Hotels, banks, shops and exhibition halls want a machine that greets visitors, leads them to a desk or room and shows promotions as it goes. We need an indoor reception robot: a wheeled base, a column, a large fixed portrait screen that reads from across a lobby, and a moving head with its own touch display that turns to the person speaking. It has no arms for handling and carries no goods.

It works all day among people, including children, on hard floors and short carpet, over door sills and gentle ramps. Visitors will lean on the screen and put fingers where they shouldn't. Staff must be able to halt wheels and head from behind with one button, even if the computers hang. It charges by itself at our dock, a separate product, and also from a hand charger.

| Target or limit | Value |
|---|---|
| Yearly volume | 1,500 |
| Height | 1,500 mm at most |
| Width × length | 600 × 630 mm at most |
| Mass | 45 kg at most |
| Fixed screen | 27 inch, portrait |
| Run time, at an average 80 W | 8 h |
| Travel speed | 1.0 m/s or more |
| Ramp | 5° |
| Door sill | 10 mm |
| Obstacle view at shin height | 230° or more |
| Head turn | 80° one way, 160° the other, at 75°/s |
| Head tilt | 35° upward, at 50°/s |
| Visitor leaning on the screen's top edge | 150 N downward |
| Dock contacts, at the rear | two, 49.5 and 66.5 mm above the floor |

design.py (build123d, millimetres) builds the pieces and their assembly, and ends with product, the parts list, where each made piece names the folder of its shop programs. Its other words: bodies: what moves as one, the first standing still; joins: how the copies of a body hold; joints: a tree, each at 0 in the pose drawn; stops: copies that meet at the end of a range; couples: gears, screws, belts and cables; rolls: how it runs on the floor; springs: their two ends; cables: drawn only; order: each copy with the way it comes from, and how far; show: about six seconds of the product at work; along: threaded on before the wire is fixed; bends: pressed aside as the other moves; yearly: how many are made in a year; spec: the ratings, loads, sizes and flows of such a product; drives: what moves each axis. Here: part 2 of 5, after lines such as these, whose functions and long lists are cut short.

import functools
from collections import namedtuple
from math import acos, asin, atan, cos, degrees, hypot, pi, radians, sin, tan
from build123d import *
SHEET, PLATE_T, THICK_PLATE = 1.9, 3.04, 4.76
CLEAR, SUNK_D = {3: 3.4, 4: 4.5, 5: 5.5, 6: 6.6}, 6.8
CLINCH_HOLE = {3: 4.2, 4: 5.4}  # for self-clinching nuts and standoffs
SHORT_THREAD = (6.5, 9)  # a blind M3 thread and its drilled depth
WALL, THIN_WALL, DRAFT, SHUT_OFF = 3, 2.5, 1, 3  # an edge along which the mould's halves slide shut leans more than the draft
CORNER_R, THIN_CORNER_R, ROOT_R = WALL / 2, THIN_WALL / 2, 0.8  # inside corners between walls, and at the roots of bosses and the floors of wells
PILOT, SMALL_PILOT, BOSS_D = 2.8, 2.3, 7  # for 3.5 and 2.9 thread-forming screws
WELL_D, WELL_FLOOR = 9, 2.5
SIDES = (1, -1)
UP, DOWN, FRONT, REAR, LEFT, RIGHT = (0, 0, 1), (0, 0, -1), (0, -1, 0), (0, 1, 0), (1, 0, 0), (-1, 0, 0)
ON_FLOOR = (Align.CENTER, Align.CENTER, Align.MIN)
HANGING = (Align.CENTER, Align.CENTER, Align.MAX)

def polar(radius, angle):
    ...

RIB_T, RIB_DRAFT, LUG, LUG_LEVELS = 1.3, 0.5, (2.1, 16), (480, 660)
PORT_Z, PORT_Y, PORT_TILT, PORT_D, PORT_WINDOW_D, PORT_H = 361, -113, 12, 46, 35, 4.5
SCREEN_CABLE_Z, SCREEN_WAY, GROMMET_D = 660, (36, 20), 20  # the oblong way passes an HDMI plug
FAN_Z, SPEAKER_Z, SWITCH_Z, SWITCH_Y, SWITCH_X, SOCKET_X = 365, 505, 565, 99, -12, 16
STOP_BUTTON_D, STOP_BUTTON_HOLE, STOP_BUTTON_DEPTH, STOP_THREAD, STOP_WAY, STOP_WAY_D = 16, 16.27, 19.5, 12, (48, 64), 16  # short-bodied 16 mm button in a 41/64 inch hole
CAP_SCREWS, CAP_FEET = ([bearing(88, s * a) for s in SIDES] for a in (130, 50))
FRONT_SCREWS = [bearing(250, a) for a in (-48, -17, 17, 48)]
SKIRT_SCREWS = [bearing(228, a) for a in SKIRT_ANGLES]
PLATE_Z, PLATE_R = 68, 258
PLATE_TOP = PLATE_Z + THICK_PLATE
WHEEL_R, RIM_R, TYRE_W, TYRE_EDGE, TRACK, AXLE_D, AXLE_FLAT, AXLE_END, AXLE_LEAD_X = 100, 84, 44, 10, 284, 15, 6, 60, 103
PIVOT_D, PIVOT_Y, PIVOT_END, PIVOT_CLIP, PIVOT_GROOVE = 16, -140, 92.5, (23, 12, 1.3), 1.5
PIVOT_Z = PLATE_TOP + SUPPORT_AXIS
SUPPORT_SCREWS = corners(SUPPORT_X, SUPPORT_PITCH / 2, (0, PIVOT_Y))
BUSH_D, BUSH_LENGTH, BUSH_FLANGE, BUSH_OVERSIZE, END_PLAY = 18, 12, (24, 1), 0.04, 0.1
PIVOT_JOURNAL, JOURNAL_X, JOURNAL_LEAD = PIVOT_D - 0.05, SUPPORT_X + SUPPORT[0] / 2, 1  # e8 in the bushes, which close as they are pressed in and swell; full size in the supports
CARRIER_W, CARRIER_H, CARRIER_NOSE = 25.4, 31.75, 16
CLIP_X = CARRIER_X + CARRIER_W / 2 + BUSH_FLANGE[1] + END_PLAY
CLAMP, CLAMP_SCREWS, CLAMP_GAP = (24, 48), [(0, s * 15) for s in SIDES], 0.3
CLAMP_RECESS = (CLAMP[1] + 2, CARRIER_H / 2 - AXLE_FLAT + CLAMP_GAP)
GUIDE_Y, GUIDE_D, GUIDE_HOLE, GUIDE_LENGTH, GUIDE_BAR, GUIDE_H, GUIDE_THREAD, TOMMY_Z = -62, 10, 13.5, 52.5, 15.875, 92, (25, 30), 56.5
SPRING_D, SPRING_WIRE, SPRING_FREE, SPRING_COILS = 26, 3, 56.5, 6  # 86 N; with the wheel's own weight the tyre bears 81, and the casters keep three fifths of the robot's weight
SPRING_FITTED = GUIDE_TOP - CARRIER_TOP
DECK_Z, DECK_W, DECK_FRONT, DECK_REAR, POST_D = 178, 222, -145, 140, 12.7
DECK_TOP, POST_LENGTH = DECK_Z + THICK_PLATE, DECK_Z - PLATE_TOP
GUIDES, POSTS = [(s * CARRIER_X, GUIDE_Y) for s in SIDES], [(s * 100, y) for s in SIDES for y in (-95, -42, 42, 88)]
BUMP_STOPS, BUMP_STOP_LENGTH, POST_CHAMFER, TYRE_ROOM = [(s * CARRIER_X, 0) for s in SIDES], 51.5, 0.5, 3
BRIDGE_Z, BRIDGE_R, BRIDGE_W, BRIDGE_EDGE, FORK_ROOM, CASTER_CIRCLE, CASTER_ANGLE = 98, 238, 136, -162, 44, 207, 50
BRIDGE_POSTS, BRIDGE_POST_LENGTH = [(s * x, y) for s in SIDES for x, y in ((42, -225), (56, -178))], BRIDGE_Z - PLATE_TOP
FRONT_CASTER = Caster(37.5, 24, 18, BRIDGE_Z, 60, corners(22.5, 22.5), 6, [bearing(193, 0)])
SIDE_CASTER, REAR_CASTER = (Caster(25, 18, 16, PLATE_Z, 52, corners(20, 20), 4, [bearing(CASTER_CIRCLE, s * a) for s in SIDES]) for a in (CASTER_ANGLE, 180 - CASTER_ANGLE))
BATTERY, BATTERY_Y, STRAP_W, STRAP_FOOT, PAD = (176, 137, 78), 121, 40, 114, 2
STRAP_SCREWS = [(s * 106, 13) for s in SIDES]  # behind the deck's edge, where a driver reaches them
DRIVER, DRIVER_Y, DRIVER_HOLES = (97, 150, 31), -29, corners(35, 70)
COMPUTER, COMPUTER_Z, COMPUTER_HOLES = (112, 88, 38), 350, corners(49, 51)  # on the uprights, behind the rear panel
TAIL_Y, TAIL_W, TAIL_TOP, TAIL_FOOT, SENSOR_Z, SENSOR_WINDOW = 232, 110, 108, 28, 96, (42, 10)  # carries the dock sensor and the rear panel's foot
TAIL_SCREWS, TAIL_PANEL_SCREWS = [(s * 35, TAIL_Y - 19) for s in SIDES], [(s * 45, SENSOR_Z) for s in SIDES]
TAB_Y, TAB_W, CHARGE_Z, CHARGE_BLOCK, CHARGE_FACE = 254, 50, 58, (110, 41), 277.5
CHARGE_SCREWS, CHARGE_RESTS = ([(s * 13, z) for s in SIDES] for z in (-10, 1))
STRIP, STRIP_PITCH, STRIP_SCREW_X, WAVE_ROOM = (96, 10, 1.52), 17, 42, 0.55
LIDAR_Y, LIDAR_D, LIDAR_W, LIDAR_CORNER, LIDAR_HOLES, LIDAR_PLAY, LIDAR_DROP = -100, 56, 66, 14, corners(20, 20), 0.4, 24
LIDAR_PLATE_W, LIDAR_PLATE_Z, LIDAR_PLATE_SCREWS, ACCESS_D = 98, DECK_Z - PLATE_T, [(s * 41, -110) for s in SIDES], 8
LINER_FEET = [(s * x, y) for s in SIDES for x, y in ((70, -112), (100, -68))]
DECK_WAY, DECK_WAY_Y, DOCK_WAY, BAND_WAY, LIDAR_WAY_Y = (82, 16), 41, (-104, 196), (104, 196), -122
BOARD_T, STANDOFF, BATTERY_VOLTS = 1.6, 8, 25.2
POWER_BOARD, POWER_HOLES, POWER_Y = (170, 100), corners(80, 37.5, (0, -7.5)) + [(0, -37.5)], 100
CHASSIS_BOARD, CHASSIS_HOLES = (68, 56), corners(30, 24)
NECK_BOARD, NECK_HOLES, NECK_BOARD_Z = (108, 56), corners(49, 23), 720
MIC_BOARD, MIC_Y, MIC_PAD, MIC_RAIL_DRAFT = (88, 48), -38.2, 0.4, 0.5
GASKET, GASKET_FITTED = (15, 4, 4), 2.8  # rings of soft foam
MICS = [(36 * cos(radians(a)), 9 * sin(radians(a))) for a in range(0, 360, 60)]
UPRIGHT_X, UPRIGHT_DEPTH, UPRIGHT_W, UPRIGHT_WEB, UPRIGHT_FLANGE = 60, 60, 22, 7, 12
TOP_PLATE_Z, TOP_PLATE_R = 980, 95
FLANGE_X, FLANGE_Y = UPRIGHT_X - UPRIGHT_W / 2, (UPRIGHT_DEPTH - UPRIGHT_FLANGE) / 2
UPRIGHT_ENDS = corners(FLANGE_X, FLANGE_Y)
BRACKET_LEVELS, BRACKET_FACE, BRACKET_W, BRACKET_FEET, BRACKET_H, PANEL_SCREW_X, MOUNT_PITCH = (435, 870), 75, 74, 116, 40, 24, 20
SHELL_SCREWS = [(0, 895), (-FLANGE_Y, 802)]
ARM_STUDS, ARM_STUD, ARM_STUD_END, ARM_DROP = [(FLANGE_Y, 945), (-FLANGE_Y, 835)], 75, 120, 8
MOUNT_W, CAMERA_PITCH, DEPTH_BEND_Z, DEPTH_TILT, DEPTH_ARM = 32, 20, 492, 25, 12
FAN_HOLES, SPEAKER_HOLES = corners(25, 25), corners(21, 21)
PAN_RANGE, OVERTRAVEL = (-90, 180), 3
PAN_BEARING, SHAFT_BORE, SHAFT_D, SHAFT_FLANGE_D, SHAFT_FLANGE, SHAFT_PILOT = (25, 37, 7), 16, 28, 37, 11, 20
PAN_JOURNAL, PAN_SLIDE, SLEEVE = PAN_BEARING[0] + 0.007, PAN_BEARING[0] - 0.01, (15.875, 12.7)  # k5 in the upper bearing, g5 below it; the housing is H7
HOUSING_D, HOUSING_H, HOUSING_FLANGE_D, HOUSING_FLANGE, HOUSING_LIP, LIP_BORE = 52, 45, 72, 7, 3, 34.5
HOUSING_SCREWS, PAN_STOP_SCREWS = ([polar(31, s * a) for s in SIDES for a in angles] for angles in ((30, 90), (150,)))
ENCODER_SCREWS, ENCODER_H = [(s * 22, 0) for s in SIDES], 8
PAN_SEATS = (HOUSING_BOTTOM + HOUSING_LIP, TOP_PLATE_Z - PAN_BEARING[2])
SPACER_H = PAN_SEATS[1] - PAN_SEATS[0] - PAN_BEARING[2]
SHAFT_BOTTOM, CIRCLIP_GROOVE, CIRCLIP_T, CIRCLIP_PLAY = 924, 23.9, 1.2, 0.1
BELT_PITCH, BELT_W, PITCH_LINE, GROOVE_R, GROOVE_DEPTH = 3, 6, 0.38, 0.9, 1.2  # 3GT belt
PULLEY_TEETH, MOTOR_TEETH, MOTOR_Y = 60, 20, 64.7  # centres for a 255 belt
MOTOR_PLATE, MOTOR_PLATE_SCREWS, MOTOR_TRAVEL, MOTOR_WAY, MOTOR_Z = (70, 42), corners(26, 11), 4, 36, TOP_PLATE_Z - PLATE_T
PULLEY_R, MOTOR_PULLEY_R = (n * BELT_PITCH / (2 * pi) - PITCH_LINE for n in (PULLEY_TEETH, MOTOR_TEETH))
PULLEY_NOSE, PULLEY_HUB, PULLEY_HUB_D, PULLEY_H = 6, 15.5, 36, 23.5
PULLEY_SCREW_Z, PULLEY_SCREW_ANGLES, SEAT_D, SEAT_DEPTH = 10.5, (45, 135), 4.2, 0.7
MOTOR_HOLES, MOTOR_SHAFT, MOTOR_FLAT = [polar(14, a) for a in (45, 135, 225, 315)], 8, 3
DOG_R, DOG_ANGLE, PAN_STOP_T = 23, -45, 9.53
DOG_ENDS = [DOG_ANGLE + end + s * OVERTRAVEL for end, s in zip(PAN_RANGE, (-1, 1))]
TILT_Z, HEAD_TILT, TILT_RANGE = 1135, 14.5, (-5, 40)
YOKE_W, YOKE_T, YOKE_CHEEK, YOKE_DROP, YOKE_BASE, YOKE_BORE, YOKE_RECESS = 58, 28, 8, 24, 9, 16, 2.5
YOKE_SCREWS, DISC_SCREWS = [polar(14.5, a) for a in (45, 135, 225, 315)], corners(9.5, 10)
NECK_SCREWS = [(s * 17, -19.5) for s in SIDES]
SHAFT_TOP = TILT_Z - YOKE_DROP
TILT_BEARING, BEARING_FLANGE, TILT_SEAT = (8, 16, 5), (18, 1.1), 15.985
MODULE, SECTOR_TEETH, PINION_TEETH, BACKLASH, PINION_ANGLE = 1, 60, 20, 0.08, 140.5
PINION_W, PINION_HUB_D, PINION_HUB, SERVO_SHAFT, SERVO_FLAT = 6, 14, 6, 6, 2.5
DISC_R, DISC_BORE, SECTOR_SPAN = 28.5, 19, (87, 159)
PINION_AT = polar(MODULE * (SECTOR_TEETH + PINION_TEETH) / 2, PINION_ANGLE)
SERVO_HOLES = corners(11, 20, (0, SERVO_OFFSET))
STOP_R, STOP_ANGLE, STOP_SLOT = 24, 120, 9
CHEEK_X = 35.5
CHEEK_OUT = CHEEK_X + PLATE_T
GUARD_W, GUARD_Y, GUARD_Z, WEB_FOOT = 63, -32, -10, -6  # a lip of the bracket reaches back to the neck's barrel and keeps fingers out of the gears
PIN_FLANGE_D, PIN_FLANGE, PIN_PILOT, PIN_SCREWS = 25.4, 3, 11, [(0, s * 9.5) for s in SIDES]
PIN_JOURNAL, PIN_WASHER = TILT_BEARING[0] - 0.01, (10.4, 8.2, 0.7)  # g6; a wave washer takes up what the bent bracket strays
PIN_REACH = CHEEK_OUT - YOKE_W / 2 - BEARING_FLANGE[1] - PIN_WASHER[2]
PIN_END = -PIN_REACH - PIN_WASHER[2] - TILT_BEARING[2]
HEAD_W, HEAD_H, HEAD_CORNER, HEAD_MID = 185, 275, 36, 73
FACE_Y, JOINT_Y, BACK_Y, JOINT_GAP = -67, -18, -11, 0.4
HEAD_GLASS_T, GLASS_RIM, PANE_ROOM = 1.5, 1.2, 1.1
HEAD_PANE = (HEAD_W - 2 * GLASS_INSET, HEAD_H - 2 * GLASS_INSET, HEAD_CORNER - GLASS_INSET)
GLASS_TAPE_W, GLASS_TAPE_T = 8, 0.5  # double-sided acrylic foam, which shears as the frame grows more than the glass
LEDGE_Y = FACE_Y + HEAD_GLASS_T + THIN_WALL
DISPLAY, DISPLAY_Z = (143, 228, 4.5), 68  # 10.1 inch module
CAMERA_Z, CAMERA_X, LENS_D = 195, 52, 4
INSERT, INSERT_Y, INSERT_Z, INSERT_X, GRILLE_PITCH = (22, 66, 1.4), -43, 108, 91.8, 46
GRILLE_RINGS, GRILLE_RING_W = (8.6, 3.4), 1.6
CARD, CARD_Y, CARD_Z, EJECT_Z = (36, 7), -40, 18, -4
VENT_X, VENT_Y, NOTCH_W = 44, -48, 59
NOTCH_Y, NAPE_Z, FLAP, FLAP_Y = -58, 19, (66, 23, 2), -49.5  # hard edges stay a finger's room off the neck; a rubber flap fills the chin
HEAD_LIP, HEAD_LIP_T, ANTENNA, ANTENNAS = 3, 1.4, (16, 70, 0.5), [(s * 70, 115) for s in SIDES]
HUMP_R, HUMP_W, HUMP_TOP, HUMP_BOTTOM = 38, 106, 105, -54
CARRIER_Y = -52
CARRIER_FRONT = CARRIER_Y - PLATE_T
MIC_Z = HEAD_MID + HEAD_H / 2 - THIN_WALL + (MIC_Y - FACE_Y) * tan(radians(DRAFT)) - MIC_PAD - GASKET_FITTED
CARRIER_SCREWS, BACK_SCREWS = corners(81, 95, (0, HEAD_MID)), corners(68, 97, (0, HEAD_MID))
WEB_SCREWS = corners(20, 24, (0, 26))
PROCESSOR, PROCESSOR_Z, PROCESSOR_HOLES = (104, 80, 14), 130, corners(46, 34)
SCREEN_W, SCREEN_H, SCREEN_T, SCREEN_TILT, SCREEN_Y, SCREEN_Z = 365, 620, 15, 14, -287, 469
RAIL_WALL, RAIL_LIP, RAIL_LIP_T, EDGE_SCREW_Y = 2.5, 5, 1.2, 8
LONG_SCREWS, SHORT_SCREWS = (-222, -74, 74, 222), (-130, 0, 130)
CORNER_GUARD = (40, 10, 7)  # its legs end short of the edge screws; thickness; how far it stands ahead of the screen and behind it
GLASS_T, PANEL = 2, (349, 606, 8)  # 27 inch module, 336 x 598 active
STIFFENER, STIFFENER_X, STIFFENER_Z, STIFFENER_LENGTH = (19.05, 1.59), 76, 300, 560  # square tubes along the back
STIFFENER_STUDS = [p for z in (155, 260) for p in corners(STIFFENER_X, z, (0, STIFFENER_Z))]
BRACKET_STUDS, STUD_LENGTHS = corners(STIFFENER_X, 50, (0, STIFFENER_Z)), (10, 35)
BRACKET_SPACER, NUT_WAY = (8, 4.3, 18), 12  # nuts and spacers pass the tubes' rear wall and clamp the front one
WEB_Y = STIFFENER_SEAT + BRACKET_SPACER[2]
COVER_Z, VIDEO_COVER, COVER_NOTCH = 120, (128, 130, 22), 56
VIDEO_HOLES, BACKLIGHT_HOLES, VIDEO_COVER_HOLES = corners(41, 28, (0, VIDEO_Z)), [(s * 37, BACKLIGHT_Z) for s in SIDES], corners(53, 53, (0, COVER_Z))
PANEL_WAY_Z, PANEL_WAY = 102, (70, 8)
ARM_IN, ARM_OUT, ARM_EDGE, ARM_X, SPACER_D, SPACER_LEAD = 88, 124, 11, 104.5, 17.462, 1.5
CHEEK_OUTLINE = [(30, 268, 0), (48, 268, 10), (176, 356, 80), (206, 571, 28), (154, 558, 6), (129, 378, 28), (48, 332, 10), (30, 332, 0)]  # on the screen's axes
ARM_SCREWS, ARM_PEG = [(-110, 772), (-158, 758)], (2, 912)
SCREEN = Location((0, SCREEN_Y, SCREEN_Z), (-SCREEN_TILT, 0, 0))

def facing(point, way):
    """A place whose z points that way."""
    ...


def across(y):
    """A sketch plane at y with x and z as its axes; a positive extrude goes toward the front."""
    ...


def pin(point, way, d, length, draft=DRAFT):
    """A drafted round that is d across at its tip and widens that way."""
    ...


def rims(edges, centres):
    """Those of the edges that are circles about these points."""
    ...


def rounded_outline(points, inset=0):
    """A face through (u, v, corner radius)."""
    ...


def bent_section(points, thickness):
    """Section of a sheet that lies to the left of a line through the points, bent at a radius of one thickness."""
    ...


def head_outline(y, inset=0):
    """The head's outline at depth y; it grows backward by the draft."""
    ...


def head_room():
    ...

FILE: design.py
def head_side_cuts(side):
    """Seat of the side insert and its sound holes; on the left, the card tray's slot and the hole for its ejector."""
    with BuildPart() as part:
        with BuildSketch(Plane.YZ.offset(side * INSERT_X)):
            with Locations((INSERT_Y, INSERT_Z)):
                SlotOverall(INSERT[1] + 0.3, INSERT[0] + 0.3, rotation=90)
        extrude(amount=side * 60, taper=-DRAFT)
        add([pin((side * 89, INSERT_Y, INSERT_Z + s * GRILLE_PITCH / 2), (side, 0, 0), 13, 4) for s in SIDES])
        if side > 0:
            add(pin((89, CARD_Y, EJECT_Z), LEFT, 2, 63))
            with BuildSketch(Plane.YZ.offset(89)):
                with Locations((CARD_Y, CARD_Z)):
                    SlotOverall(*CARD, rotation=90)
            extrude(amount=60, taper=-DRAFT)
    return part.part


def head_vents():
    with BuildPart() as part:
        with BuildSketch(Plane.XY.offset(HEAD_MID - HEAD_H / 2 + 4)):
            with Locations(*[(s * VENT_X, VENT_Y) for s in SIDES]):
                SlotOverall(20, 5)
        extrude(amount=-60, taper=-DRAFT)
    return part.part


def mic_holes():
    return [pin((x, MIC_Y + y, HEAD_MID + HEAD_H / 2 - 3), UP, 1.5, 60) for x, y in MICS]


def mic_rails():
    """Two lips that the microphone board slides in on; they press its gaskets to a pad under the head's top."""
    root, length = LEDGE_Y - 0.5, 41
    taper = (MIC_Y - root) * tan(radians(MIC_RAIL_DRAFT))
    lip, pad = MIC_Z - BOARD_T + taper, MIC_Z + GASKET_FITTED - taper
    with BuildPart() as part:
        for width, low, high, draft, mode in ((MIC_BOARD[0] + 5.6, lip - 2.2, pad + 2, 1, Mode.ADD), (MIC_BOARD[0] + 0.5, lip, pad, -1, Mode.SUBTRACT), (MIC_BOARD[0] - 5.6, lip - 5, lip + 1, -1, Mode.SUBTRACT)):
            with BuildSketch(across(root)):
                with Locations((0, (low + high) / 2)):
                    Rectangle(width, high - low)
            extrude(amount=-length, taper=draft * MIC_RAIL_DRAFT, mode=mode)
    return part.part


def neck_notch():
    front = NOTCH_W / 2 - 1
    rear = front - NOTCH_Y * tan(radians(SHUT_OFF))
    with BuildPart() as part:
        with BuildSketch(Plane.XY.offset(HEAD_MID - HEAD_H / 2 - 3)):
            add(rounded_outline([(front, NOTCH_Y, 14), (rear, 0, 0), (-rear, 0, 0), (-front, NOTCH_Y, 14)]))
        extrude(amount=8)
    return part.part


def make_head_frame():
    with BuildPart() as part:
        extrude(head_outline(FACE_Y), FACE_Y - JOINT_Y + JOINT_GAP, taper=-DRAFT)
        add(head_room(), mode=Mode.SUBTRACT)
        extrude(head_outline(FACE_Y, GLASS_RIM), -HEAD_GLASS_T - GLASS_TAPE_T, taper=DRAFT, mode=Mode.SUBTRACT)
        with BuildSketch(across(LEDGE_Y)):
            with Locations((0, DISPLAY_Z)):
                RectangleRounded(DISPLAY[0] + 2, DISPLAY[1] + 2, 2)
            with Locations((0, CAMERA_Z)):
                SlotOverall(52, 10)
                with GridLocations(2 * CAMERA_X, 0, 2, 1):
                    Circle(4)
        extrude(amount=THIN_WALL, taper=-DRAFT, mode=Mode.SUBTRACT)
        add([mic_rails(), *[pin((x, CARRIER_FRONT, z), FRONT, 6, CARRIER_FRONT - LEDGE_Y + 0.5) for x, z in CARRIER_SCREWS]])
        fillet(rims(part.edges(), [(x, LEDGE_Y, z) for x, z in CARRIER_SCREWS]), ROOT_R)
        add([pin((x, LEDGE_Y - 0.5, z), REAR, SMALL_PILOT - 0.1, 10, 0.5) for x, z in CARRIER_SCREWS], mode=Mode.SUBTRACT)
        add([head_side_cuts(1), head_side_cuts(-1), head_vents(), neck_notch(), *mic_holes()], mode=Mode.SUBTRACT)
    return part.part


def back_solid(inset):
    """The head's back with the hump over the tilt joint, or with an inset the room inside it."""
    radius, root = HUMP_R - inset, BACK_Y - inset - 2
    with BuildPart() as hump:
        with BuildSketch(Plane.YZ):
            with BuildLine():
                ends = [Vector(root, HUMP_TOP - inset), Vector(root, HUMP_BOTTOM + inset)]
                touches = [(end.normalized() * radius).rotate(Axis.Z, s * degrees(acos(radius / end.length))) for end, s in zip(ends, (-1, 1))]
                Polyline(touches[0], ends[0], ends[1], touches[1])
                ThreePointArc(touches[0], (radius, 0), touches[1])
            make_face()
        extrude(amount=HUMP_W, both=True)
        with BuildSketch():
            add(rounded_outline([(HUMP_W / 2 - inset, BACK_Y - 5, 0), (HUMP_W / 2 - inset - 8, HUMP_R + 5, 0), (8 + inset - HUMP_W / 2, HUMP_R + 5, 0), (inset - HUMP_W / 2, BACK_Y - 5, 0)]))
        extrude(amount=HEAD_H, both=True, mode=Mode.INTERSECT)
        fillet([e for e in hump.edges() if abs(e.center().X) > 30 and e.center().Y > root + 1], 8 - inset)
    with BuildPart() as part:
        extrude(head_outline(JOINT_Y, inset), JOINT_Y - BACK_Y + inset, taper=3)
        fillet(part.faces().sort_by(Axis.Y)[-1].edges(), 5 - inset)
        add(hump.part)
        fillet(part.faces().filter_by(Plane.XZ).sort_by(Axis.Y)[-1].inner_wires()[0].edges(), THIN_CORNER_R + inset)
    return part.part


def back_wells():
    return [pin((x, CARRIER_Y + WELL_FLOOR, z), REAR, 6.6, 45) for x, z in BACK_SCREWS]


def back_lip():
    """A lip that enters the frame, on a root inside the back's wall; it is left out beside the neck."""
    face, tip = THIN_WALL + 0.2, JOINT_Y - HEAD_LIP
    with BuildPart() as part:
        extrude(head_outline(JOINT_Y, face), HEAD_LIP, taper=DRAFT + 1)
        add(extrude(head_outline(JOINT_Y, THIN_WALL - 0.5), JOINT_Y - BACK_Y + 1, mode=Mode.PRIVATE) & back_solid(THIN_WALL / 2))
        extrude(head_outline(tip, face + HEAD_LIP_T), tip - BACK_Y, taper=DRAFT, mode=Mode.SUBTRACT)
        with BuildSketch(across(tip)):
            Rectangle(NOTCH_W + 12, 100, align=(Align.CENTER, Align.MAX))
        extrude(amount=tip - BACK_Y, taper=DRAFT, mode=Mode.SUBTRACT)
    return part.part


def make_head_back():
    with BuildPart() as part:
        add(back_solid(0))
        add(back_solid(THIN_WALL), mode=Mode.SUBTRACT)
        add(back_lip())
        add([pin((x, CARRIER_Y, z), REAR, 10, BACK_Y - CARRIER_Y - 1) for x, z in BACK_SCREWS])
        fillet(rims(part.edges(), [(x, BACK_Y - THIN_WALL, z) for x, z in BACK_SCREWS]), ROOT_R)
        add(back_wells(), mode=Mode.SUBTRACT)
        with BuildSketch(across(CARRIER_Y)):
            with Locations(*BACK_SCREWS):
                Circle(CLEAR[3] / 2)
        extrude(amount=-WELL_FLOOR, mode=Mode.SUBTRACT)
        with BuildSketch(across(JOINT_Y)):
            with Locations((0, NAPE_Z)):
                RectangleRounded(NOTCH_W - 1, 100, 6, align=(Align.CENTER, Align.MAX))
        extrude(amount=-60, taper=-DRAFT, mode=Mode.SUBTRACT)
    return part.part


def make_glass_tape():
    with BuildPart() as part:
        with BuildSketch():
            RectangleRounded(*HEAD_PANE)
            offset(amount=-GLASS_TAPE_W, mode=Mode.SUBTRACT)
        extrude(amount=GLASS_TAPE_T)
    return part.part


def make_chin_flap():
    return make_box(FLAP, 2)


def make_side_insert():
    with BuildPart() as part:
        with BuildSketch():
            SlotOverall(INSERT[1], INSERT[0], rotation=90)
        extrude(amount=INSERT[2], taper=2)
        with BuildSketch(Plane.XY.offset(INSERT[2])):
            with GridLocations(0, GRILLE_PITCH, 1, 2):
                for outer in GRILLE_RINGS:
                    Circle(outer)
                    Circle(outer - GRILLE_RING_W, mode=Mode.SUBTRACT)
        extrude(amount=0.6)
        with BuildSketch():
            with GridLocations(0, GRILLE_PITCH, 1, 2):
                Circle(1)
                with PolarLocations(5.2, 8):
                    Circle(1.1)
        extrude(amount=INSERT[2], mode=Mode.SUBTRACT)
    return part.part


# ---------------------------------------------------------------- chassis
def holes(*groups):
    """Round holes in the open sketch: (diameter, places), ..."""
    for d, places in groups:
        with Locations(*places):
            Circle(d / 2, mode=Mode.SUBTRACT)


def shifted(places, by):
    return [(x + by[0], y + by[1]) for x, y in places]


def caster_screws(caster):
    return [hole for place in caster.places for hole in shifted(caster.holes, place)]


def make_base_plate():
    root = TAB_Y - 2 * THICK_PLATE - 2
    with BuildPart() as part:
        with BuildSketch():
            Circle(PLATE_R)
            with Locations((0, root)):
                Rectangle(200, 30, align=(Align.CENTER, Align.MIN), mode=Mode.SUBTRACT)
            with Locations(*[(s * TRACK / 2, 0) for s in SIDES]):
                RectangleRounded(TYRE_W + 12, 2 * WHEEL_R + 6, 8, mode=Mode.SUBTRACT)
            with Locations(*[(s * (AXLE_END + 34), 0) for s in SIDES]):  # axle and clamp leave downward with the wheel
                RectangleRounded(76, CLAMP[1] + 4, 8, mode=Mode.SUBTRACT)
            holes((2 * FORK_ROOM, FRONT_CASTER.places), (CLEAR[6], GUIDES + POSTS + BRIDGE_POSTS), (CLEAR[4], FRONT_SCREWS), (GROMMET_D, [DOCK_WAY, BAND_WAY]), (5, SUPPORT_SCREWS),
                  (4, SKIRT_SCREWS + TAIL_SCREWS + caster_screws(SIDE_CASTER) + caster_screws(REAR_CASTER) + shifted(STRAP_SCREWS, (0, BATTERY_Y)) + shifted(DRIVER_HOLES, (0, DRIVER_Y))),
                  (ACCESS_D, LIDAR_PLATE_SCREWS + LINER_FEET))  # a straight driver reaches the deck through these
        extrude(amount=THICK_PLATE)
        with BuildSketch(Plane.YZ):  # tab for the charging block
            add(bent_section([(root, 0), (TAB_Y - THICK_PLATE, 0), (TAB_Y - THICK_PLATE, CHARGE_Z - CHARGE_BLOCK[1] / 2 - PLATE_Z)], THICK_PLATE))
        extrude(amount=TAB_W / 2, both=True)
        with BuildSketch(across(TAB_Y)):
            with Locations(*shifted(CHARGE_SCREWS, (0, CHARGE_Z - PLATE_Z))):
                Circle(CLEAR[4] / 2)
        extrude(amount=THICK_PLATE, mode=Mode.SUBTRACT)
    return part.part


def make_caster_bridge():
    with BuildPart() as part:
        with BuildSketch() as plan:
            Circle(BRIDGE_R)
            with Locations((0, BRIDGE_EDGE)):
                Rectangle(BRIDGE_W, BRIDGE_R, align=(Align.CENTER, Align.MAX), mode=Mode.INTERSECT)
            fillet(plan.vertices(), 6)
            holes((CLEAR[6], BRIDGE_POSTS), (FRONT_CASTER.screw, caster_screws(FRONT_CASTER)))
        extrude(amount=THICK_PLATE)
    return part.part


def make_tail_bracket():
    with BuildPart() as part:
        with BuildSketch(Plane.YZ):
            add(bent_section([(TAIL_Y - TAIL_FOOT, PLATE_TOP), (TAIL_Y, PLATE_TOP), (TAIL_Y, TAIL_TOP)], PLATE_T))
        extrude(amount=TAIL_W / 2, both=True)
        with Locations(*[(x, y, PLATE_TOP + PLATE_T) for x, y in TAIL_SCREWS]):
            Hole(CLEAR[4] / 2, PLATE_T)
        with BuildSketch(across(TAIL_Y)):
            with Locations(*TAIL_PANEL_SCREWS):
                Circle(2)
            with Locations((0, SENSOR_Z)):
                SlotOverall(14, 8, rotation=90)
                with GridLocations(CAMERA_PITCH, 0, 2, 1):
                    Circle(CLEAR[3] / 2)
        extrude(amount=PLATE_T, mode=Mode.SUBTRACT)
    return part.part


def make_deck():
    with BuildPart() as part:
        with BuildSketch() as plan:
            with Locations((0, (DECK_FRONT + DECK_REAR) / 2)):
                RectangleRounded(DECK_W, DECK_REAR - DECK_FRONT, 35)
            with Locations((0, DECK_WAY_Y)):
                SlotOverall(*DECK_WAY, mode=Mode.SUBTRACT)
            with Locations((0, LIDAR_Y + LIDAR_W / 2 + LIDAR_PLAY)):
                RectangleRounded(LIDAR_W + 2 * LIDAR_PLAY, 2 * LIDAR_W, LIDAR_CORNER, align=(Align.CENTER, Align.MAX), mode=Mode.SUBTRACT)
            fillet(plan.vertices().group_by(Axis.Y)[0].sort_by_distance((0, 0, 0))[:2], 4)
            holes((CLEAR[6], POSTS + BUMP_STOPS + UPRIGHT_ENDS), (CLEAR[4], LINER_FEET), (4, LIDAR_PLATE_SCREWS), (3, CHASSIS_HOLES + shifted(POWER_HOLES, (0, POWER_Y))))
        extrude(amount=THICK_PLATE)
    return part.part


def make_lidar_plate():
    with BuildPart() as part:
        with BuildSketch():
            with Locations((0, LIDAR_Y)):
                RectangleRounded(LIDAR_PLATE_W, LIDAR_W, 6)
            holes((CLEAR[3], shifted(LIDAR_HOLES, (0, LIDAR_Y))), (CLEAR[4], LIDAR_PLATE_SCREWS), (14, [(0, LIDAR_WAY_Y)]))
        extrude(amount=PLATE_T)
    return part.part


def make_battery_strap():
    half_x, half_y, height = BATTERY[0] / 2 + 0.2, BATTERY[1] / 2 + 0.2, BATTERY[2] + PAD
    with BuildPart() as part:
        with BuildSketch(Plane.XZ):
            add(bent_section([(-STRAP_FOOT, 0), (-half_x, 0), (-half_x, height), (half_x, height), (half_x, 0), (STRAP_FOOT, 0)], SHEET))
        extrude(amount=STRAP_W / 2, both=True)
        with BuildSketch(Plane.YZ):
            add(bent_section([(-half_y, height - 20), (-half_y, height), (half_y, height), (half_y, height - 20)], SHEET))
        extrude(amount=STRAP_W / 2, both=True)
        with Locations(*[(x, y, SHEET) for x, y in STRAP_SCREWS]):
            Hole(CLEAR[4] / 2, SHEET)
    return part.part


def make_axle_carrier():
    """About the wheel's axle."""
    with BuildPart() as part:
        with Locations((0, CLAMP[1] / 2, 0)):
            Box(CARRIER_W, CLAMP[1] / 2 - PIVOT_Y + CARRIER_NOSE, CARRIER_H, align=(Align.CENTER, Align.MAX, Align.CENTER))
        with Locations(*[facing((s * CARRIER_W / 2, PIVOT_Y, PIVOT_Z - WHEEL_R), (s, 0, 0)) for s in SIDES]):
            CounterSinkHole(BUSH_D / 2, BUSH_D / 2 + 0.4, CARRIER_W, 90)
        with BuildSketch(Plane.YZ):  # the axle's saddle is open below
            Circle(AXLE_D / 2)
            Rectangle(AXLE_D, CARRIER_H / 2, align=(Align.CENTER, Align.MAX))
            with Locations((0, -CARRIER_H / 2)):
                Rectangle(*CLAMP_RECESS, align=(Align.CENTER, Align.MIN))
        extrude(amount=CARRIER_W, both=True, mode=Mode.SUBTRACT)
        with Locations((0, GUIDE_Y, CARRIER_H / 2)):
            Hole(GUIDE_HOLE / 2, CARRIER_H)
        with Locations(*[(x, y, CARRIER_H / 2) for x, y in CLAMP_SCREWS]):
            Hole(3, CARRIER_H)
    return part.part


def make_pivot_shaft():
    r, root = PIVOT_JOURNAL / 2, PIVOT_CLIP[1] / 2
    half = [(PIVOT_D / 2, JOURNAL_X - JOURNAL_LEAD), (r, JOURNAL_X),
            (r, CLIP_X), (root, CLIP_X), (root, CLIP_X + PIVOT_GROOVE), (r, CLIP_X + PIVOT_GROOVE), (r, PIVOT_END - 0.5), (r - 0.5, PIVOT_END), (0, PIVOT_END)]
    return make_turned([(radius, -z) for radius, z in half[::-1]] + half)


def make_axle_clamp():
    with BuildPart() as part:
        with BuildSketch():
            RectangleRounded(*CLAMP, 4)
            holes((CLEAR[6], CLAMP_SCREWS))
        extrude(amount=THICK_PLATE)
    return part.part


END_THREAD, END_DRILL = 14, 19


def tapped_end(z, way, thread=END_THREAD, drill=END_DRILL):
    """The room of an M6 thread with its drilled hole, from the face at z."""
    point = drill + 2.5 / tan(radians(59))
    with BuildPart() as part:
        with BuildSketch(Plane.XZ):
            Polygon(*[(r, z + way * depth) for r, depth in ((0, 0), (3, 0), (3, thread), (2.5, thread), (2.5, drill), (0, point))][::way], align=None)
        revolve(axis=Axis.Z)
    return part.part


def make_guide_post():
    """It passes through the carrier and holds its buffers and its spring; the long screw in its top draws the spring down."""
    stem = GUIDE_D / 2
    with BuildPart() as part:
        with BuildSketch(Plane.XZ):
            Polygon((0, 0), (stem - 0.5, 0), (stem, 0.5), (stem, GUIDE_LENGTH), (GUIDE_BAR / 2, GUIDE_LENGTH), (GUIDE_BAR / 2, GUIDE_H), (0, GUIDE_H), align=None)
        revolve(axis=Axis.Z)
        add([tapped_end(0, 1), tapped_end(GUIDE_H, -1, *GUIDE_THREAD)], mode=Mode.SUBTRACT)
        with Locations(facing((0, 0, TOMMY_Z), REAR)):  # for a tommy bar
            Hole(CLEAR[3] / 2, GUIDE_BAR)
    return part.part


def make_bridge_post():
    return make_ring(POST_D, 6, BRIDGE_POST_LENGTH)


def make_deck_post():
    with BuildPart() as part:
        Cylinder(POST_D / 2, POST_LENGTH, align=ON_FLOOR)
        chamfer(part.edges().filter_by(GeomType.CIRCLE), POST_CHAMFER)
        add([tapped_end(0, 1), tapped_end(POST_LENGTH, -1)], mode=Mode.SUBTRACT)
    return part.part


def make_bump_stop():
    """It hangs under the deck, straight over the axle."""
    with BuildPart() as part:
        Cylinder(POST_D / 2, BUMP_STOP_LENGTH, align=ON_FLOOR)
        chamfer(part.edges().filter_by(GeomType.CIRCLE), POST_CHAMFER)
        add(tapped_end(BUMP_STOP_LENGTH, -1), mode=Mode.SUBTRACT)
    return part.part


def make_ring(outside, bore, height):
    with BuildPart() as part:
        with BuildSketch():
            Circle(outside / 2)
            Circle(bore / 2, mode=Mode.SUBTRACT)
        extrude(amount=height)
    return part.part


def make_spring():
    return make_ring(SPRING_D, SPRING_D - 2 * SPRING_WIRE, SPRING_FITTED)


def make_charge_strip():
    with BuildPart() as part:
        with BuildSketch():
            SlotOverall(*STRIP[:2])
            holes((CLEAR[3], [(s * STRIP_SCREW_X, 0) for s in SIDES]))
        extrude(amount=STRIP[2])
    return part.part


# ---------------------------------------------------------------- column frame
UPRIGHT_LENGTH = TOP_PLATE_Z - DECK_TOP


def upright_section():
    back, half, inner = UPRIGHT_W / 2, UPRIGHT_DEPTH / 2, UPRIGHT_DEPTH / 2 - UPRIGHT_FLANGE
    side = [(back, half, 1), (-back, half, 1), (-back, inner, 1), (back - UPRIGHT_WEB, inner, 3)]
    return rounded_outline(side + [(x, -y, r) for x, y, r in side[::-1]])


def upright_holes():
    """(place, way in, thread, thread's depth, hole's depth); the pattern is the same to both sides, so that one upright serves either hand."""
    ends = [((0, s * FLANGE_Y, z), way, 6, END_THREAD, END_DRILL) for s in SIDES for z, way in ((0, UP), (UPRIGHT_LENGTH, DOWN))]
    edge = [(z, 4) for z in (*BRACKET_LEVELS, *LUG_LEVELS, *[COMPUTER_Z + s * COMPUTER_HOLES[0][1] for s in SIDES])] + [(NECK_BOARD_Z + s * NECK_HOLES[0][1], 3) for s in SIDES]
    edges = [((0, s * UPRIGHT_DEPTH / 2, z - DECK_TOP), (0, -s, 0), d, UPRIGHT_FLANGE, UPRIGHT_FLANGE) for s in SIDES for z, d in edge]
    back = sorted({(s * y, z, d) for places, d in ((ARM_STUDS, 6), (SHELL_SCREWS, 4)) for y, z in places for s in SIDES})
    return ends + edges + [((UPRIGHT_W / 2, y, z - DECK_TOP), RIGHT, d, *((UPRIGHT_W,) * 2 if y else (UPRIGHT_WEB,) * 2)) for y, z, d in back]


def make_upright():
    with BuildPart() as part:
        extrude(upright_section(), UPRIGHT_LENGTH)
        for place, way, d, thread, depth in upright_holes():
            if depth > thread:
                add(tapped_end(place[2], way[2]).translate((*place[:2], 0)), mode=Mode.SUBTRACT)
            else:
                with Locations(facing(place, -Vector(way))):
                    Hole(d / 2, depth)
    return part.part


def make_top_plate():
    with BuildPart() as part:
        with BuildSketch():
            Circle(TOP_PLATE_R)
            holes((LIP_BORE, [(0, 0)]), (4, HOUSING_SCREWS + shifted(MOTOR_PLATE_SCREWS, (0, MOTOR_Y))), (CLEAR[6], UPRIGHT_ENDS), (CLEAR[4], CAP_SCREWS + PAN_STOP_SCREWS), (STOP_WAY_D, [STOP_WAY]))
            with Locations((0, MOTOR_Y)):  # the motor leaves downward with its pulley
                SlotCenterToCenter(MOTOR_TRAVEL, MOTOR_WAY, rotation=90, mode=Mode.SUBTRACT)
        extrude(amount=THICK_PLATE)
    return part.part

def make_motor_plate():
    """It slides under the top plate to tension the belt; its screws are reached behind the rear panel."""
    with BuildPart() as part:
        with BuildSketch():
            RectangleRounded(*MOTOR_PLATE, 6)
            holes((16.2, [(0, 0)]), (CLEAR[3], MOTOR_HOLES))
            with Locations(*MOTOR_PLATE_SCREWS):
                SlotCenterToCenter(MOTOR_TRAVEL, CLEAR[4], rotation=90, mode=Mode.SUBTRACT)
        extrude(amount=PLATE_T)
    return part.part


def make_panel_bracket():
    leg, face, foot = BRACKET_W / 2 - SHEET, SHEET - BRACKET_FACE, -UPRIGHT_DEPTH / 2
    with BuildPart() as part:
        with BuildSketch():
            add(bent_section([(BRACKET_FEET / 2, foot), (leg, foot), (leg, face), (-leg, face), (-leg, foot), (-BRACKET_FEET / 2, foot)], SHEET))
        extrude(amount=BRACKET_H / 2, both=True)
        with BuildSketch(across(foot)):
            with Locations(*[(s * FLANGE_X, 0) for s in SIDES], *[(s * PANEL_SCREW_X, MOUNT_PITCH / 2) for s in SIDES]):
                Circle(CLEAR[4] / 2)
            with Locations(*[(0, s * MOUNT_PITCH / 2) for s in SIDES], *[(s * PANEL_SCREW_X, -MOUNT_PITCH / 2) for s in SIDES]):
                Circle(CLINCH_HOLE[4] / 2)
        extrude(amount=BRACKET_FACE, mode=Mode.SUBTRACT)
    return part.part


def depth_seat():
    """The face that the depth camera is screwed to; its z looks forward and down."""
    lean = radians(DEPTH_TILT)
    look = Vector(0, -cos(lean), -sin(lean))
    return Plane(origin=Vector(0, -BRACKET_FACE - DEPTH_ARM * sin(lean), DEPTH_BEND_Z + DEPTH_ARM * cos(lean)) + look * SHEET, x_dir=(1, 0, 0), z_dir=look)


def make_camera_mount():
    tip = polar(2 * DEPTH_ARM, 90 + DEPTH_TILT)
    with BuildPart() as part:
        with BuildSketch(Plane.YZ):
            add(bent_section([(-BRACKET_FACE, PORT_Z - 14), (-BRACKET_FACE, DEPTH_BEND_Z), (tip[0] - BRACKET_FACE, DEPTH_BEND_Z + tip[1])], SHEET))
        extrude(amount=MOUNT_W / 2, both=True)
        with BuildSketch(across(-BRACKET_FACE)):
            with Locations(*[(0, BRACKET_LEVELS[0] + s * MOUNT_PITCH / 2) for s in SIDES]):
                Circle(CLEAR[4] / 2)
            with Locations(*[(s * CAMERA_PITCH / 2, PORT_Z) for s in SIDES]):
                Circle(CLEAR[3] / 2)
        extrude(amount=SHEET, mode=Mode.SUBTRACT)
        with BuildSketch(depth_seat()):
            with GridLocations(CAMERA_PITCH, 0, 2, 1):
                Circle(CLEAR[3] / 2)
        extrude(amount=-SHEET, mode=Mode.SUBTRACT)
    return part.part


def make_fan_plate():
    with BuildPart() as part:
        with BuildSketch(across(BRACKET_FACE)):
            with Locations((0, FAN_Z), (0, SPEAKER_Z)):
                RectangleRounded(62, 62, 5)
            with Locations((0, (FAN_Z + SPEAKER_Z) / 2)):
                Rectangle(MOUNT_W, SPEAKER_Z - FAN_Z)
            holes((56, [(0, FAN_Z)]), (40, [(0, SPEAKER_Z)]), (3, shifted(FAN_HOLES, (0, FAN_Z)) + shifted(SPEAKER_HOLES, (0, SPEAKER_Z))),
                  (CLEAR[4], [(0, BRACKET_LEVELS[0] + s * MOUNT_PITCH / 2) for s in SIDES]))
        extrude(amount=-PLATE_T)
    return part.part


def make_board(size, fixings):
    with BuildPart() as part:
        with BuildSketch():
            RectangleRounded(*size, 3)
            holes(fixings)
        extrude(amount=BOARD_T)
    return part.part


def make_power_board():
    return make_board(POWER_BOARD, (3.2, POWER_HOLES))


def make_chassis_board():
    return make_board(CHASSIS_BOARD, (3.2, CHASSIS_HOLES))


def make_neck_board():
    return make_board(NECK_BOARD, (3.2, NECK_HOLES))


def make_microphone_board():
    return make_board(MIC_BOARD, (0.5, MICS))


def make_microphone_gasket():
    return make_ring(*GASKET)


# ---------------------------------------------------------------- pan and tilt
def blind_m3():
    """A thread and its drilled hole at each of the open places."""
    for radius, depth in zip((1.5, 1.25), SHORT_THREAD):
        Hole(radius, depth)


def make_pan_housing():
    seat, shoulder = PAN_BEARING[1] / 2, HOUSING_H - HOUSING_FLANGE
    with BuildPart() as part:
        with BuildSketch(Plane.XZ):
            Polygon((LIP_BORE / 2, 0), (HOUSING_D / 2 - 0.5, 0), (HOUSING_D / 2, 0.5), (HOUSING_D / 2, shoulder), (HOUSING_FLANGE_D / 2, shoulder), (HOUSING_FLANGE_D / 2, HOUSING_H - 0.5),
                    (HOUSING_FLANGE_D / 2 - 0.5, HOUSING_H), (seat + 0.5, HOUSING_H), (seat, HOUSING_H - 0.5), (seat, HOUSING_LIP), (LIP_BORE / 2, HOUSING_LIP), align=None)
        revolve(axis=Axis.Z)
        with Locations(*[(x, y, HOUSING_H) for x, y in HOUSING_SCREWS + PAN_STOP_SCREWS]):
            Hole(CLEAR[4] / 2, HOUSING_FLANGE)
        with Locations(*[facing((x, y, 0), DOWN) for x, y in ENCODER_SCREWS]):
            blind_m3()
    return part.part


SPACER_SIZES, INNER_SPACER_SIZES = (PAN_BEARING[1] - 0.1, 33.4, SPACER_H), (28.2, PAN_BEARING[0] + 0.1, SPACER_H)


def make_bearing_spacer():
    return make_ring(*SPACER_SIZES)


def make_inner_spacer():
    return make_ring(*INNER_SPACER_SIZES)


def shaft_levels():
    """From the pan shaft's lower end: the circlip's groove, the start of the press seat, the set screws' seats, the shoulder on the pulley, the flange, the yoke's seat."""
    return [z - SHAFT_BOTTOM for z in (PAN_SEATS[0] - CIRCLIP_PLAY, PAN_SEATS[1] - 1, TOP_PLATE_Z + PULLEY_SCREW_Z, TOP_PLATE_Z + PULLEY_H, SHAFT_TOP - SHAFT_FLANGE, SHAFT_TOP)]


def make_pan_shaft():
    groove, press, seats, shoulder, flange, top = shaft_levels()
    slide, journal, pilot = PAN_SLIDE / 2, PAN_JOURNAL / 2, SHAFT_PILOT / 2 - 0.02
    with BuildPart() as part:
        with BuildSketch(Plane.XZ):
            Polygon((SHAFT_BORE / 2, 0), (slide - 0.8, 0), (slide, 0.8), (slide, press - 1), (journal, press), (journal, shoulder), (SHAFT_D / 2, shoulder), (SHAFT_D / 2, flange),
                    (SHAFT_FLANGE_D / 2, flange), (SHAFT_FLANGE_D / 2, top), (pilot, top), (pilot, top + 1.6), (pilot - 0.4, top + 2), (SHAFT_BORE / 2, top + 2), align=None)
            with Locations((CIRCLIP_GROOVE / 2, groove)):
                Rectangle(2, CIRCLIP_T + 0.1, align=(Align.MIN, Align.MAX), mode=Mode.SUBTRACT)
        revolve(axis=Axis.Z)
        with Locations(*[(x, y, top) for x, y in YOKE_SCREWS]):
            blind_m3()
        seat = make_turned([(0, -SEAT_DEPTH - SEAT_D / 2 / tan(radians(59))), (SEAT_D / 2, -SEAT_DEPTH), (SEAT_D / 2, 1), (0, 1)])
        with Locations(*[facing((*polar(journal, a), seats), (*polar(1, a), 0)) for a in PULLEY_SCREW_ANGLES]):
            add(seat, mode=Mode.SUBTRACT)
    return part.part


def pulley_teeth(radius, count):
    """A wheel for a belt of 3 mm pitch with round teeth."""
    with BuildSketch() as teeth:
        Circle(radius)
        with PolarLocations(radius - GROOVE_DEPTH + GROOVE_R + 1, count):
            SlotCenterToCenter(2, 2 * GROOVE_R, mode=Mode.SUBTRACT)
    return teeth.sketch


PULLEY_BORE, PULLEY_NOSE_D = PAN_BEARING[0] + 0.04, 28.6


def make_pan_pulley():
    with BuildPart() as part:
        Cylinder(PULLEY_NOSE_D / 2, PULLEY_NOSE, align=ON_FLOOR)
        with Locations((0, 0, PULLEY_NOSE)):
            Cylinder(PULLEY_HUB_D / 2, PULLEY_HUB - PULLEY_NOSE, align=ON_FLOOR)
        with BuildSketch(Plane.XY.offset(PULLEY_HUB)):
            add(pulley_teeth(PULLEY_R, PULLEY_TEETH))
        extrude(amount=PULLEY_H - PULLEY_HUB)
        with Locations((0, 0, PULLEY_H)):
            CounterSinkHole(PULLEY_BORE / 2, PULLEY_BORE / 2 + 0.5, PULLEY_H, 90)
        with Locations((*polar(DOG_R, DOG_ANGLE), PULLEY_H)):
            Hole(2, PULLEY_H - PULLEY_HUB)
        with Locations(*[facing((*polar(PULLEY_HUB_D / 2, a), PULLEY_SCREW_Z), (*polar(1, a), 0)) for a in PULLEY_SCREW_ANGLES]):
            Hole(2, 8)
    return part.part


def make_pan_stop():
    """Fills the angle that the head may not turn into; the pulley's dog meets a hollow at either end."""
    with BuildPart() as part:
        with BuildSketch():
            Circle(HOUSING_FLANGE_D / 2 + 2)
            Polygon((0, 0), *[polar(80, a) for a in DOG_ENDS], align=None, mode=Mode.INTERSECT)
            holes((PULLEY_HUB_D + 4, [(0, 0)]), (7.4, [polar(DOG_R, a) for a in DOG_ENDS]), (4, PAN_STOP_SCREWS))
        extrude(amount=PAN_STOP_T)
    return part.part


def make_yoke():
    with BuildPart() as part:
        with Locations((0, 0, -YOKE_DROP)):
            Box(YOKE_W, YOKE_T, YOKE_DROP + YOKE_T / 2, align=ON_FLOOR)
        with Locations((0, 0, YOKE_BASE - YOKE_DROP)):
            Box(YOKE_W - 2 * YOKE_CHEEK, YOKE_T, 2 * YOKE_T, align=ON_FLOOR, mode=Mode.SUBTRACT)
        with Locations(*[facing((s * YOKE_W / 2, 0, 0), (s, 0, 0)) for s in SIDES]):
            CounterSinkHole(TILT_SEAT / 2, TILT_SEAT / 2 + 0.3, YOKE_CHEEK, 90)
        with Locations(facing((0, 0, -YOKE_DROP), DOWN)):
            CounterBoreHole(YOKE_BORE / 2, SHAFT_PILOT / 2, YOKE_RECESS, YOKE_BASE)
        with Locations(*[(x, y, YOKE_BASE - YOKE_DROP) for x, y in YOKE_SCREWS]):
            Hole(CLEAR[3] / 2, YOKE_BASE)
        with Locations(*[facing((s * YOKE_W / 2, y, z), (s, 0, 0)) for s in SIDES for y, z in DISC_SCREWS]):
            Hole(1.5, YOKE_CHEEK)
        with Locations(*[facing((x, s * YOKE_T / 2, z), (0, s, 0)) for s in SIDES for x, z in NECK_SCREWS]):
            blind_m3()
    return part.part


def gear_outline(teeth):
    """Involute teeth of 20 degrees; one points along x."""
    pitch = MODULE * teeth / 2
    base, tip, root = pitch * cos(radians(20)), pitch + MODULE, pitch - 1.25 * MODULE
    involute = lambda r: tan(acos(base / r)) - acos(base / r)
    half = lambda r: degrees((pi * MODULE / 2 - BACKLASH) / (2 * pitch) + involute(pitch) - involute(max(r, base)))
    start = max(root, base)
    with BuildSketch() as wheel:
        with BuildLine():
            for k in range(teeth):
                mid = 360 * k / teeth
                for s in SIDES:
                    ThreePointArc(*[polar(r, mid + s * half(r)) for r in (start, (start + tip) / 2, tip)])
                    if start > root:
                        Line(*[polar(r, mid + s * half(r)) for r in (root, start)])
                Line(*[polar(tip, mid + s * half(tip)) for s in SIDES])
                Line(polar(root, mid + half(root)), polar(root, mid + 360 / teeth - half(root)))
        make_face()
    return wheel.sketch


def sector_blank():
    with BuildSketch() as blank:
        Circle(MODULE * (SECTOR_TEETH / 2 + 1))
        Polygon((0, 0), *[polar(60, a) for a in SECTOR_SPAN], align=None, mode=Mode.INTERSECT)
        Circle(DISC_R)
        Circle(DISC_BORE / 2, mode=Mode.SUBTRACT)
    return blank.sketch


def make_tilt_sector():
    with BuildPart() as part:
        with BuildSketch():
            add(sector_blank())
            add(gear_outline(SECTOR_TEETH), mode=Mode.INTERSECT)
        extrude(amount=THICK_PLATE)
        with Locations(*[(x, y, THICK_PLATE) for x, y in DISC_SCREWS]):
            CounterSinkHole(CLEAR[3] / 2, SUNK_D / 2, THICK_PLATE, 90)
    return part.part


def make_stop_disc():
    """The head of a screw in the tilt bracket runs in its notch."""
    ends = [STOP_ANGLE - tilt for tilt in (TILT_RANGE[1] + OVERTRAVEL, TILT_RANGE[0] - OVERTRAVEL)]
    with BuildPart() as part:
        with BuildSketch():
            Circle(DISC_R)
            Polygon((0, 0), *[polar(60, a) for a in ends], align=None, mode=Mode.SUBTRACT)
            Circle(STOP_R - STOP_SLOT / 2)
            for a in ends:
                with Locations(polar(STOP_R + 5, a)):
                    SlotCenterToCenter(10, STOP_SLOT, rotation=a, mode=Mode.SUBTRACT)
            Circle(DISC_BORE / 2, mode=Mode.SUBTRACT)
        extrude(amount=-THICK_PLATE)
        with Locations(*[facing((x, y, -THICK_PLATE), DOWN) for x, y in DISC_SCREWS]):
            CounterSinkHole(CLEAR[3] / 2, SUNK_D / 2, THICK_PLATE, 90)
    return part.part


def d_section(d, flat):
    """A round with a flat toward x."""
    with BuildSketch() as section:
        Circle(d / 2)
        with Locations((flat, 0)):
            Rectangle(d, d, align=(Align.MIN, Align.CENTER), mode=Mode.SUBTRACT)
    return section.sketch


def make_tilt_pinion():
    with BuildPart() as part:
        extrude(gear_outline(PINION_TEETH), PINION_W, dir=UP)
        Cylinder(PINION_HUB_D / 2, PINION_HUB, align=HANGING)
        extrude(d_section(SERVO_SHAFT, SERVO_FLAT), PINION_W + PINION_HUB, both=True, mode=Mode.SUBTRACT)
        with Locations(facing((PINION_HUB_D / 2, 0, -PINION_HUB / 2), LEFT)):
            Hole(1.5, PINION_HUB_D / 2)
    return part.part


def make_tilt_pin():
    journal, pilot, end = PIN_JOURNAL / 2, PIN_PILOT / 2 - 0.015, PIN_END
    with BuildPart() as part:
        with BuildSketch(Plane.XZ):
            Polygon((0, end), (journal - 0.5, end), (journal, end + 0.5), (journal, -PIN_REACH), (pilot, -PIN_REACH), (pilot, 0), (PIN_FLANGE_D / 2, 0), (PIN_FLANGE_D / 2, PIN_FLANGE), (0, PIN_FLANGE), align=None)
        revolve(axis=Axis.Z)
        with Locations(*[(x, y, PIN_FLANGE) for x, y in PIN_SCREWS]):
            Hole(CLEAR[3] / 2, PIN_FLANGE)
    return part.part


def make_tilt_bracket():
    web = CARRIER_Y + PLATE_T
    with BuildPart() as part:
        with BuildSketch():
            add(bent_section([(CHEEK_X, 20), (CHEEK_X, web), (-CHEEK_X, web), (-CHEEK_X, 20)], PLATE_T))
        extrude(amount=70, both=True)
        with BuildSketch(Plane.YZ):
            add(rounded_outline([(-60, WEB_FOOT, 0), (-38, WEB_FOOT, 2), (-38, -17, 4), (15, -17, 14), (15, 14, 12), (-14, 66, 5), (-60, 66, 0)]))
            holes((PIN_PILOT, [(0, 0)]), (3, PIN_SCREWS))
        extrude(amount=50, both=True, mode=Mode.INTERSECT)
        with BuildSketch(Plane.YZ):
            add(bent_section([(GUARD_Y, GUARD_Z), (web, GUARD_Z), (web, WEB_FOOT)], PLATE_T))
        extrude(amount=GUARD_W / 2, both=True)
        with BuildSketch(Plane.YZ.offset(CHEEK_X)):
            with Locations(PINION_AT):
                Circle(4.5)
                with Locations(*SERVO_HOLES):
                    Circle(1.5)
        extrude(amount=PLATE_T, mode=Mode.SUBTRACT)
        with Locations(facing((-CHEEK_OUT, *polar(STOP_R, STOP_ANGLE)), RIGHT)):
            Hole(CLEAR[5] / 2, PLATE_T)
        with Locations(*[facing((x, CARRIER_Y, z), FRONT) for x, z in WEB_SCREWS]):
            Hole(1.5, PLATE_T)
    return part.part


def make_head_carrier():
    with BuildPart() as part:
        with BuildSketch(across(CARRIER_Y)):
            with Locations((0, HEAD_MID)):
                RectangleRounded(174, 210, 10)
            with Locations((0, 78)):
                SlotOverall(36, 6, mode=Mode.SUBTRACT)
            holes((CLEAR[3], CARRIER_SCREWS + WEB_SCREWS + shifted(PROCESSOR_HOLES, (0, PROCESSOR_Z))), (CLINCH_HOLE[3], BACK_SCREWS))
        extrude(amount=PLATE_T)
    return part.part


# ---------------------------------------------------------------- large screen
RAIL_SECTION = [(0, 0, 0.6), (RAIL_LIP, 0, 0), (RAIL_LIP, RAIL_LIP_T, 0), (RAIL_WALL, RAIL_LIP_T, 0), (RAIL_WALL, SCREEN_T, 0), (0, SCREEN_T, 0.6)]
PAN_W, PAN_H = (size - 2 * RAIL_WALL for size in (SCREEN_W, SCREEN_H))


def make_rail(length, screws):
    with BuildPart() as part:
        with BuildSketch():
            add(rounded_outline(RAIL_SECTION))
        extrude(amount=length / 2, both=True)
        with BuildSketch(Plane.XZ):
            Polygon((0, -length / 2), (10, 10 - length / 2), (10, length / 2 - 10), (0, length / 2), align=None)
        extrude(amount=-SCREEN_T, mode=Mode.INTERSECT)
        with Locations(*[facing((0, EDGE_SCREW_Y, z), RIGHT) for z in screws]):
            CounterSinkHole(CLEAR[3] / 2, SUNK_D / 2, RAIL_WALL, 90)
    return part.part


def make_long_rail():
    return make_rail(SCREEN_H, LONG_SCREWS)


def make_short_rail():
    return make_rail(SCREEN_W, SHORT_SCREWS)


def make_corner_guard():
    """About the screen's lower left corner; a quarter turn fits it to the right one."""
    leg, thick, proud = CORNER_GUARD
    with BuildPart() as part:
        with BuildSketch(across(SCREEN_T + proud)):
            add(rounded_outline([(0, 0, 0), (0, leg, 0), (thick, leg, 6), (thick, -thick, thick), (-leg, -thick, 6), (-leg, 0, 0)]))
        extrude(amount=SCREEN_T + 2 * proud)
    return part.part


def tray(width, height, floor, edge):
    """A sheet tray that opens to the front: the inside of its floor lies at y = floor, and its four flanges end at y = edge."""
    x, z = width / 2 - SHEET, height / 2 - SHEET
    with BuildPart() as part:
        with BuildSketch():
            add(bent_section([(-x, edge), (-x, floor), (x, floor), (x, edge)], SHEET))
        extrude(amount=height / 2 - 5, both=True)
        with BuildSketch(Plane.YZ):
            add(bent_section([(edge, z), (floor, z), (floor, -z), (edge, -z)], SHEET))
        extrude(amount=width / 2 - 5, both=True)
    return part.part


def edge_screws(inset):
    """Places of the screws in the screen's edges, looking outward."""
    long = [facing((s * (SCREEN_W / 2 - inset), EDGE_SCREW_Y, SCREEN_H / 2 + z), (s, 0, 0)) for s in SIDES for z in LONG_SCREWS]
    return long + [facing((x, EDGE_SCREW_Y, SCREEN_H / 2 + s * (SCREEN_H / 2 - inset)), (0, 0, s)) for s in SIDES for x in SHORT_SCREWS]


def make_screen_back():
    with BuildPart() as part:
        add(tray(PAN_W, PAN_H, SCREEN_T - SHEET, RAIL_LIP_T + GLASS_T + 0.3).translate((0, 0, SCREEN_H / 2)))
        with Locations(*edge_screws(RAIL_WALL)):
            Hole(CLINCH_HOLE[3] / 2, SHEET)
        with BuildSketch(across(SCREEN_T)):
            with Locations(*STIFFENER_STUDS, *BRACKET_STUDS):
                Circle(2)
            with Locations(*VIDEO_HOLES, *BACKLIGHT_HOLES, *VIDEO_COVER_HOLES):
                Circle(CLINCH_HOLE[3] / 2)
            with Locations((0, PANEL_WAY_Z)):
                SlotOverall(*PANEL_WAY)
        extrude(amount=SHEET, mode=Mode.SUBTRACT)
    return part.part


def stiffener_holes():
    """Each stud's place along the tube, and the hole in the rear wall."""
    return sorted({(z - STIFFENER_Z, d) for studs, d in ((STIFFENER_STUDS, NUT_WAY), (BRACKET_STUDS, BRACKET_SPACER[0] + 0.2)) for _, z in studs})


def make_screen_stiffener():
    side, wall = STIFFENER
    with BuildPart() as part:
        with BuildSketch():
            Rectangle(side, side)
            Rectangle(side - 2 * wall, side - 2 * wall, mode=Mode.SUBTRACT)
        extrude(amount=STIFFENER_LENGTH / 2, both=True)
        for z, d in stiffener_holes():
            with Locations(facing((0, side / 2, z), REAR)):
                CounterBoreHole(CLEAR[4] / 2, d / 2, side / 2, side)
    return part.part


COVER_Y = SCREEN_T - SHEET + VIDEO_COVER[2]


def make_video_cover():
    with BuildPart() as part:
        add(tray(*VIDEO_COVER[:2], COVER_Y, SCREEN_T + 0.4))
        with BuildSketch(across(COVER_Y)):
            with Locations(*shifted(VIDEO_COVER_HOLES, (0, -COVER_Z))):
                Circle(CLEAR[3] / 2)
            with Locations((0, -18)):
                with GridLocations(10, 0, 9, 1):
                    SlotOverall(40, 3, rotation=90)
        extrude(amount=-SHEET, mode=Mode.SUBTRACT)
        with Locations((0, COVER_Y, VIDEO_COVER[1] / 2)):  # both leads plug in here, with the cover shut
            Box(COVER_NOTCH, 2 * VIDEO_COVER[2], 12, mode=Mode.SUBTRACT)
    return part.part


def on_screen(places):
    """Places (y, z) of the body, on the screen's axes."""
    return [tuple((SCREEN.inverse() * Pos(0, y, z)).position)[1:] for y, z in places]


def make_screen_bracket():
    web, low, high = WEB_Y + THICK_PLATE, CHEEK_OUTLINE[0][1], CHEEK_OUTLINE[-1][1]
    with BuildPart() as part:
        with BuildSketch():
            add(bent_section([(ARM_X, 220), (ARM_X, web), (-ARM_X, web), (-ARM_X, 220)], THICK_PLATE))
        extrude(amount=SCREEN_H)
        with BuildSketch(Plane.YZ):
            add(rounded_outline(CHEEK_OUTLINE))
            holes((3, on_screen(ARM_SCREWS)), (8, on_screen([ARM_PEG])))
            for y, z in ARM_STUDS:  # it slides back over the studs and drops onto them
                with Locations(*on_screen([(y, z - ARM_DROP / 2)])):
                    SlotCenterToCenter(ARM_DROP, CLEAR[6], rotation=90 + SCREEN_TILT, mode=Mode.SUBTRACT)
                with Locations(*on_screen([(y + 15, z - ARM_DROP - 0.5)])):
                    SlotCenterToCenter(29, CLEAR[6] + 1, rotation=SCREEN_TILT, mode=Mode.SUBTRACT)
        extrude(amount=ARM_OUT, both=True, mode=Mode.INTERSECT)
        with BuildSketch(across(web)):
            with Locations(*[(s * STIFFENER_X, STIFFENER_Z) for s in SIDES]):
                RectangleRounded(STIFFENER[0], high - low + 56, 6)
        extrude(amount=THICK_PLATE)
        with Locations(*[facing((x, web, z), REAR) for x, z in BRACKET_STUDS]):
            Hole(CLEAR[4] / 2, THICK_PLATE)
    return part.part


def make_arm_spacer():
    bore, outside, length = CLEAR[6] / 2, SPACER_D / 2, ARM_X - UPRIGHT_X
    return make_turned([(bore, 0), (outside, 0), (outside, length - SPACER_LEAD), (outside - SPACER_LEAD, length), (bore, length)])


# ---------------------------------------------------------------- bought parts
def make_turned(points, axis=Axis.Z):
    """A round part from its half section (radius, height)."""
    with BuildPart() as part:
        with BuildSketch(Plane.XZ if axis == Axis.Z else Plane.XY):
            add(rounded_outline([(r, h, 0) if axis == Axis.Z else (h, r, 0) for r, h in points]))
        revolve(axis=axis)
    return part.part
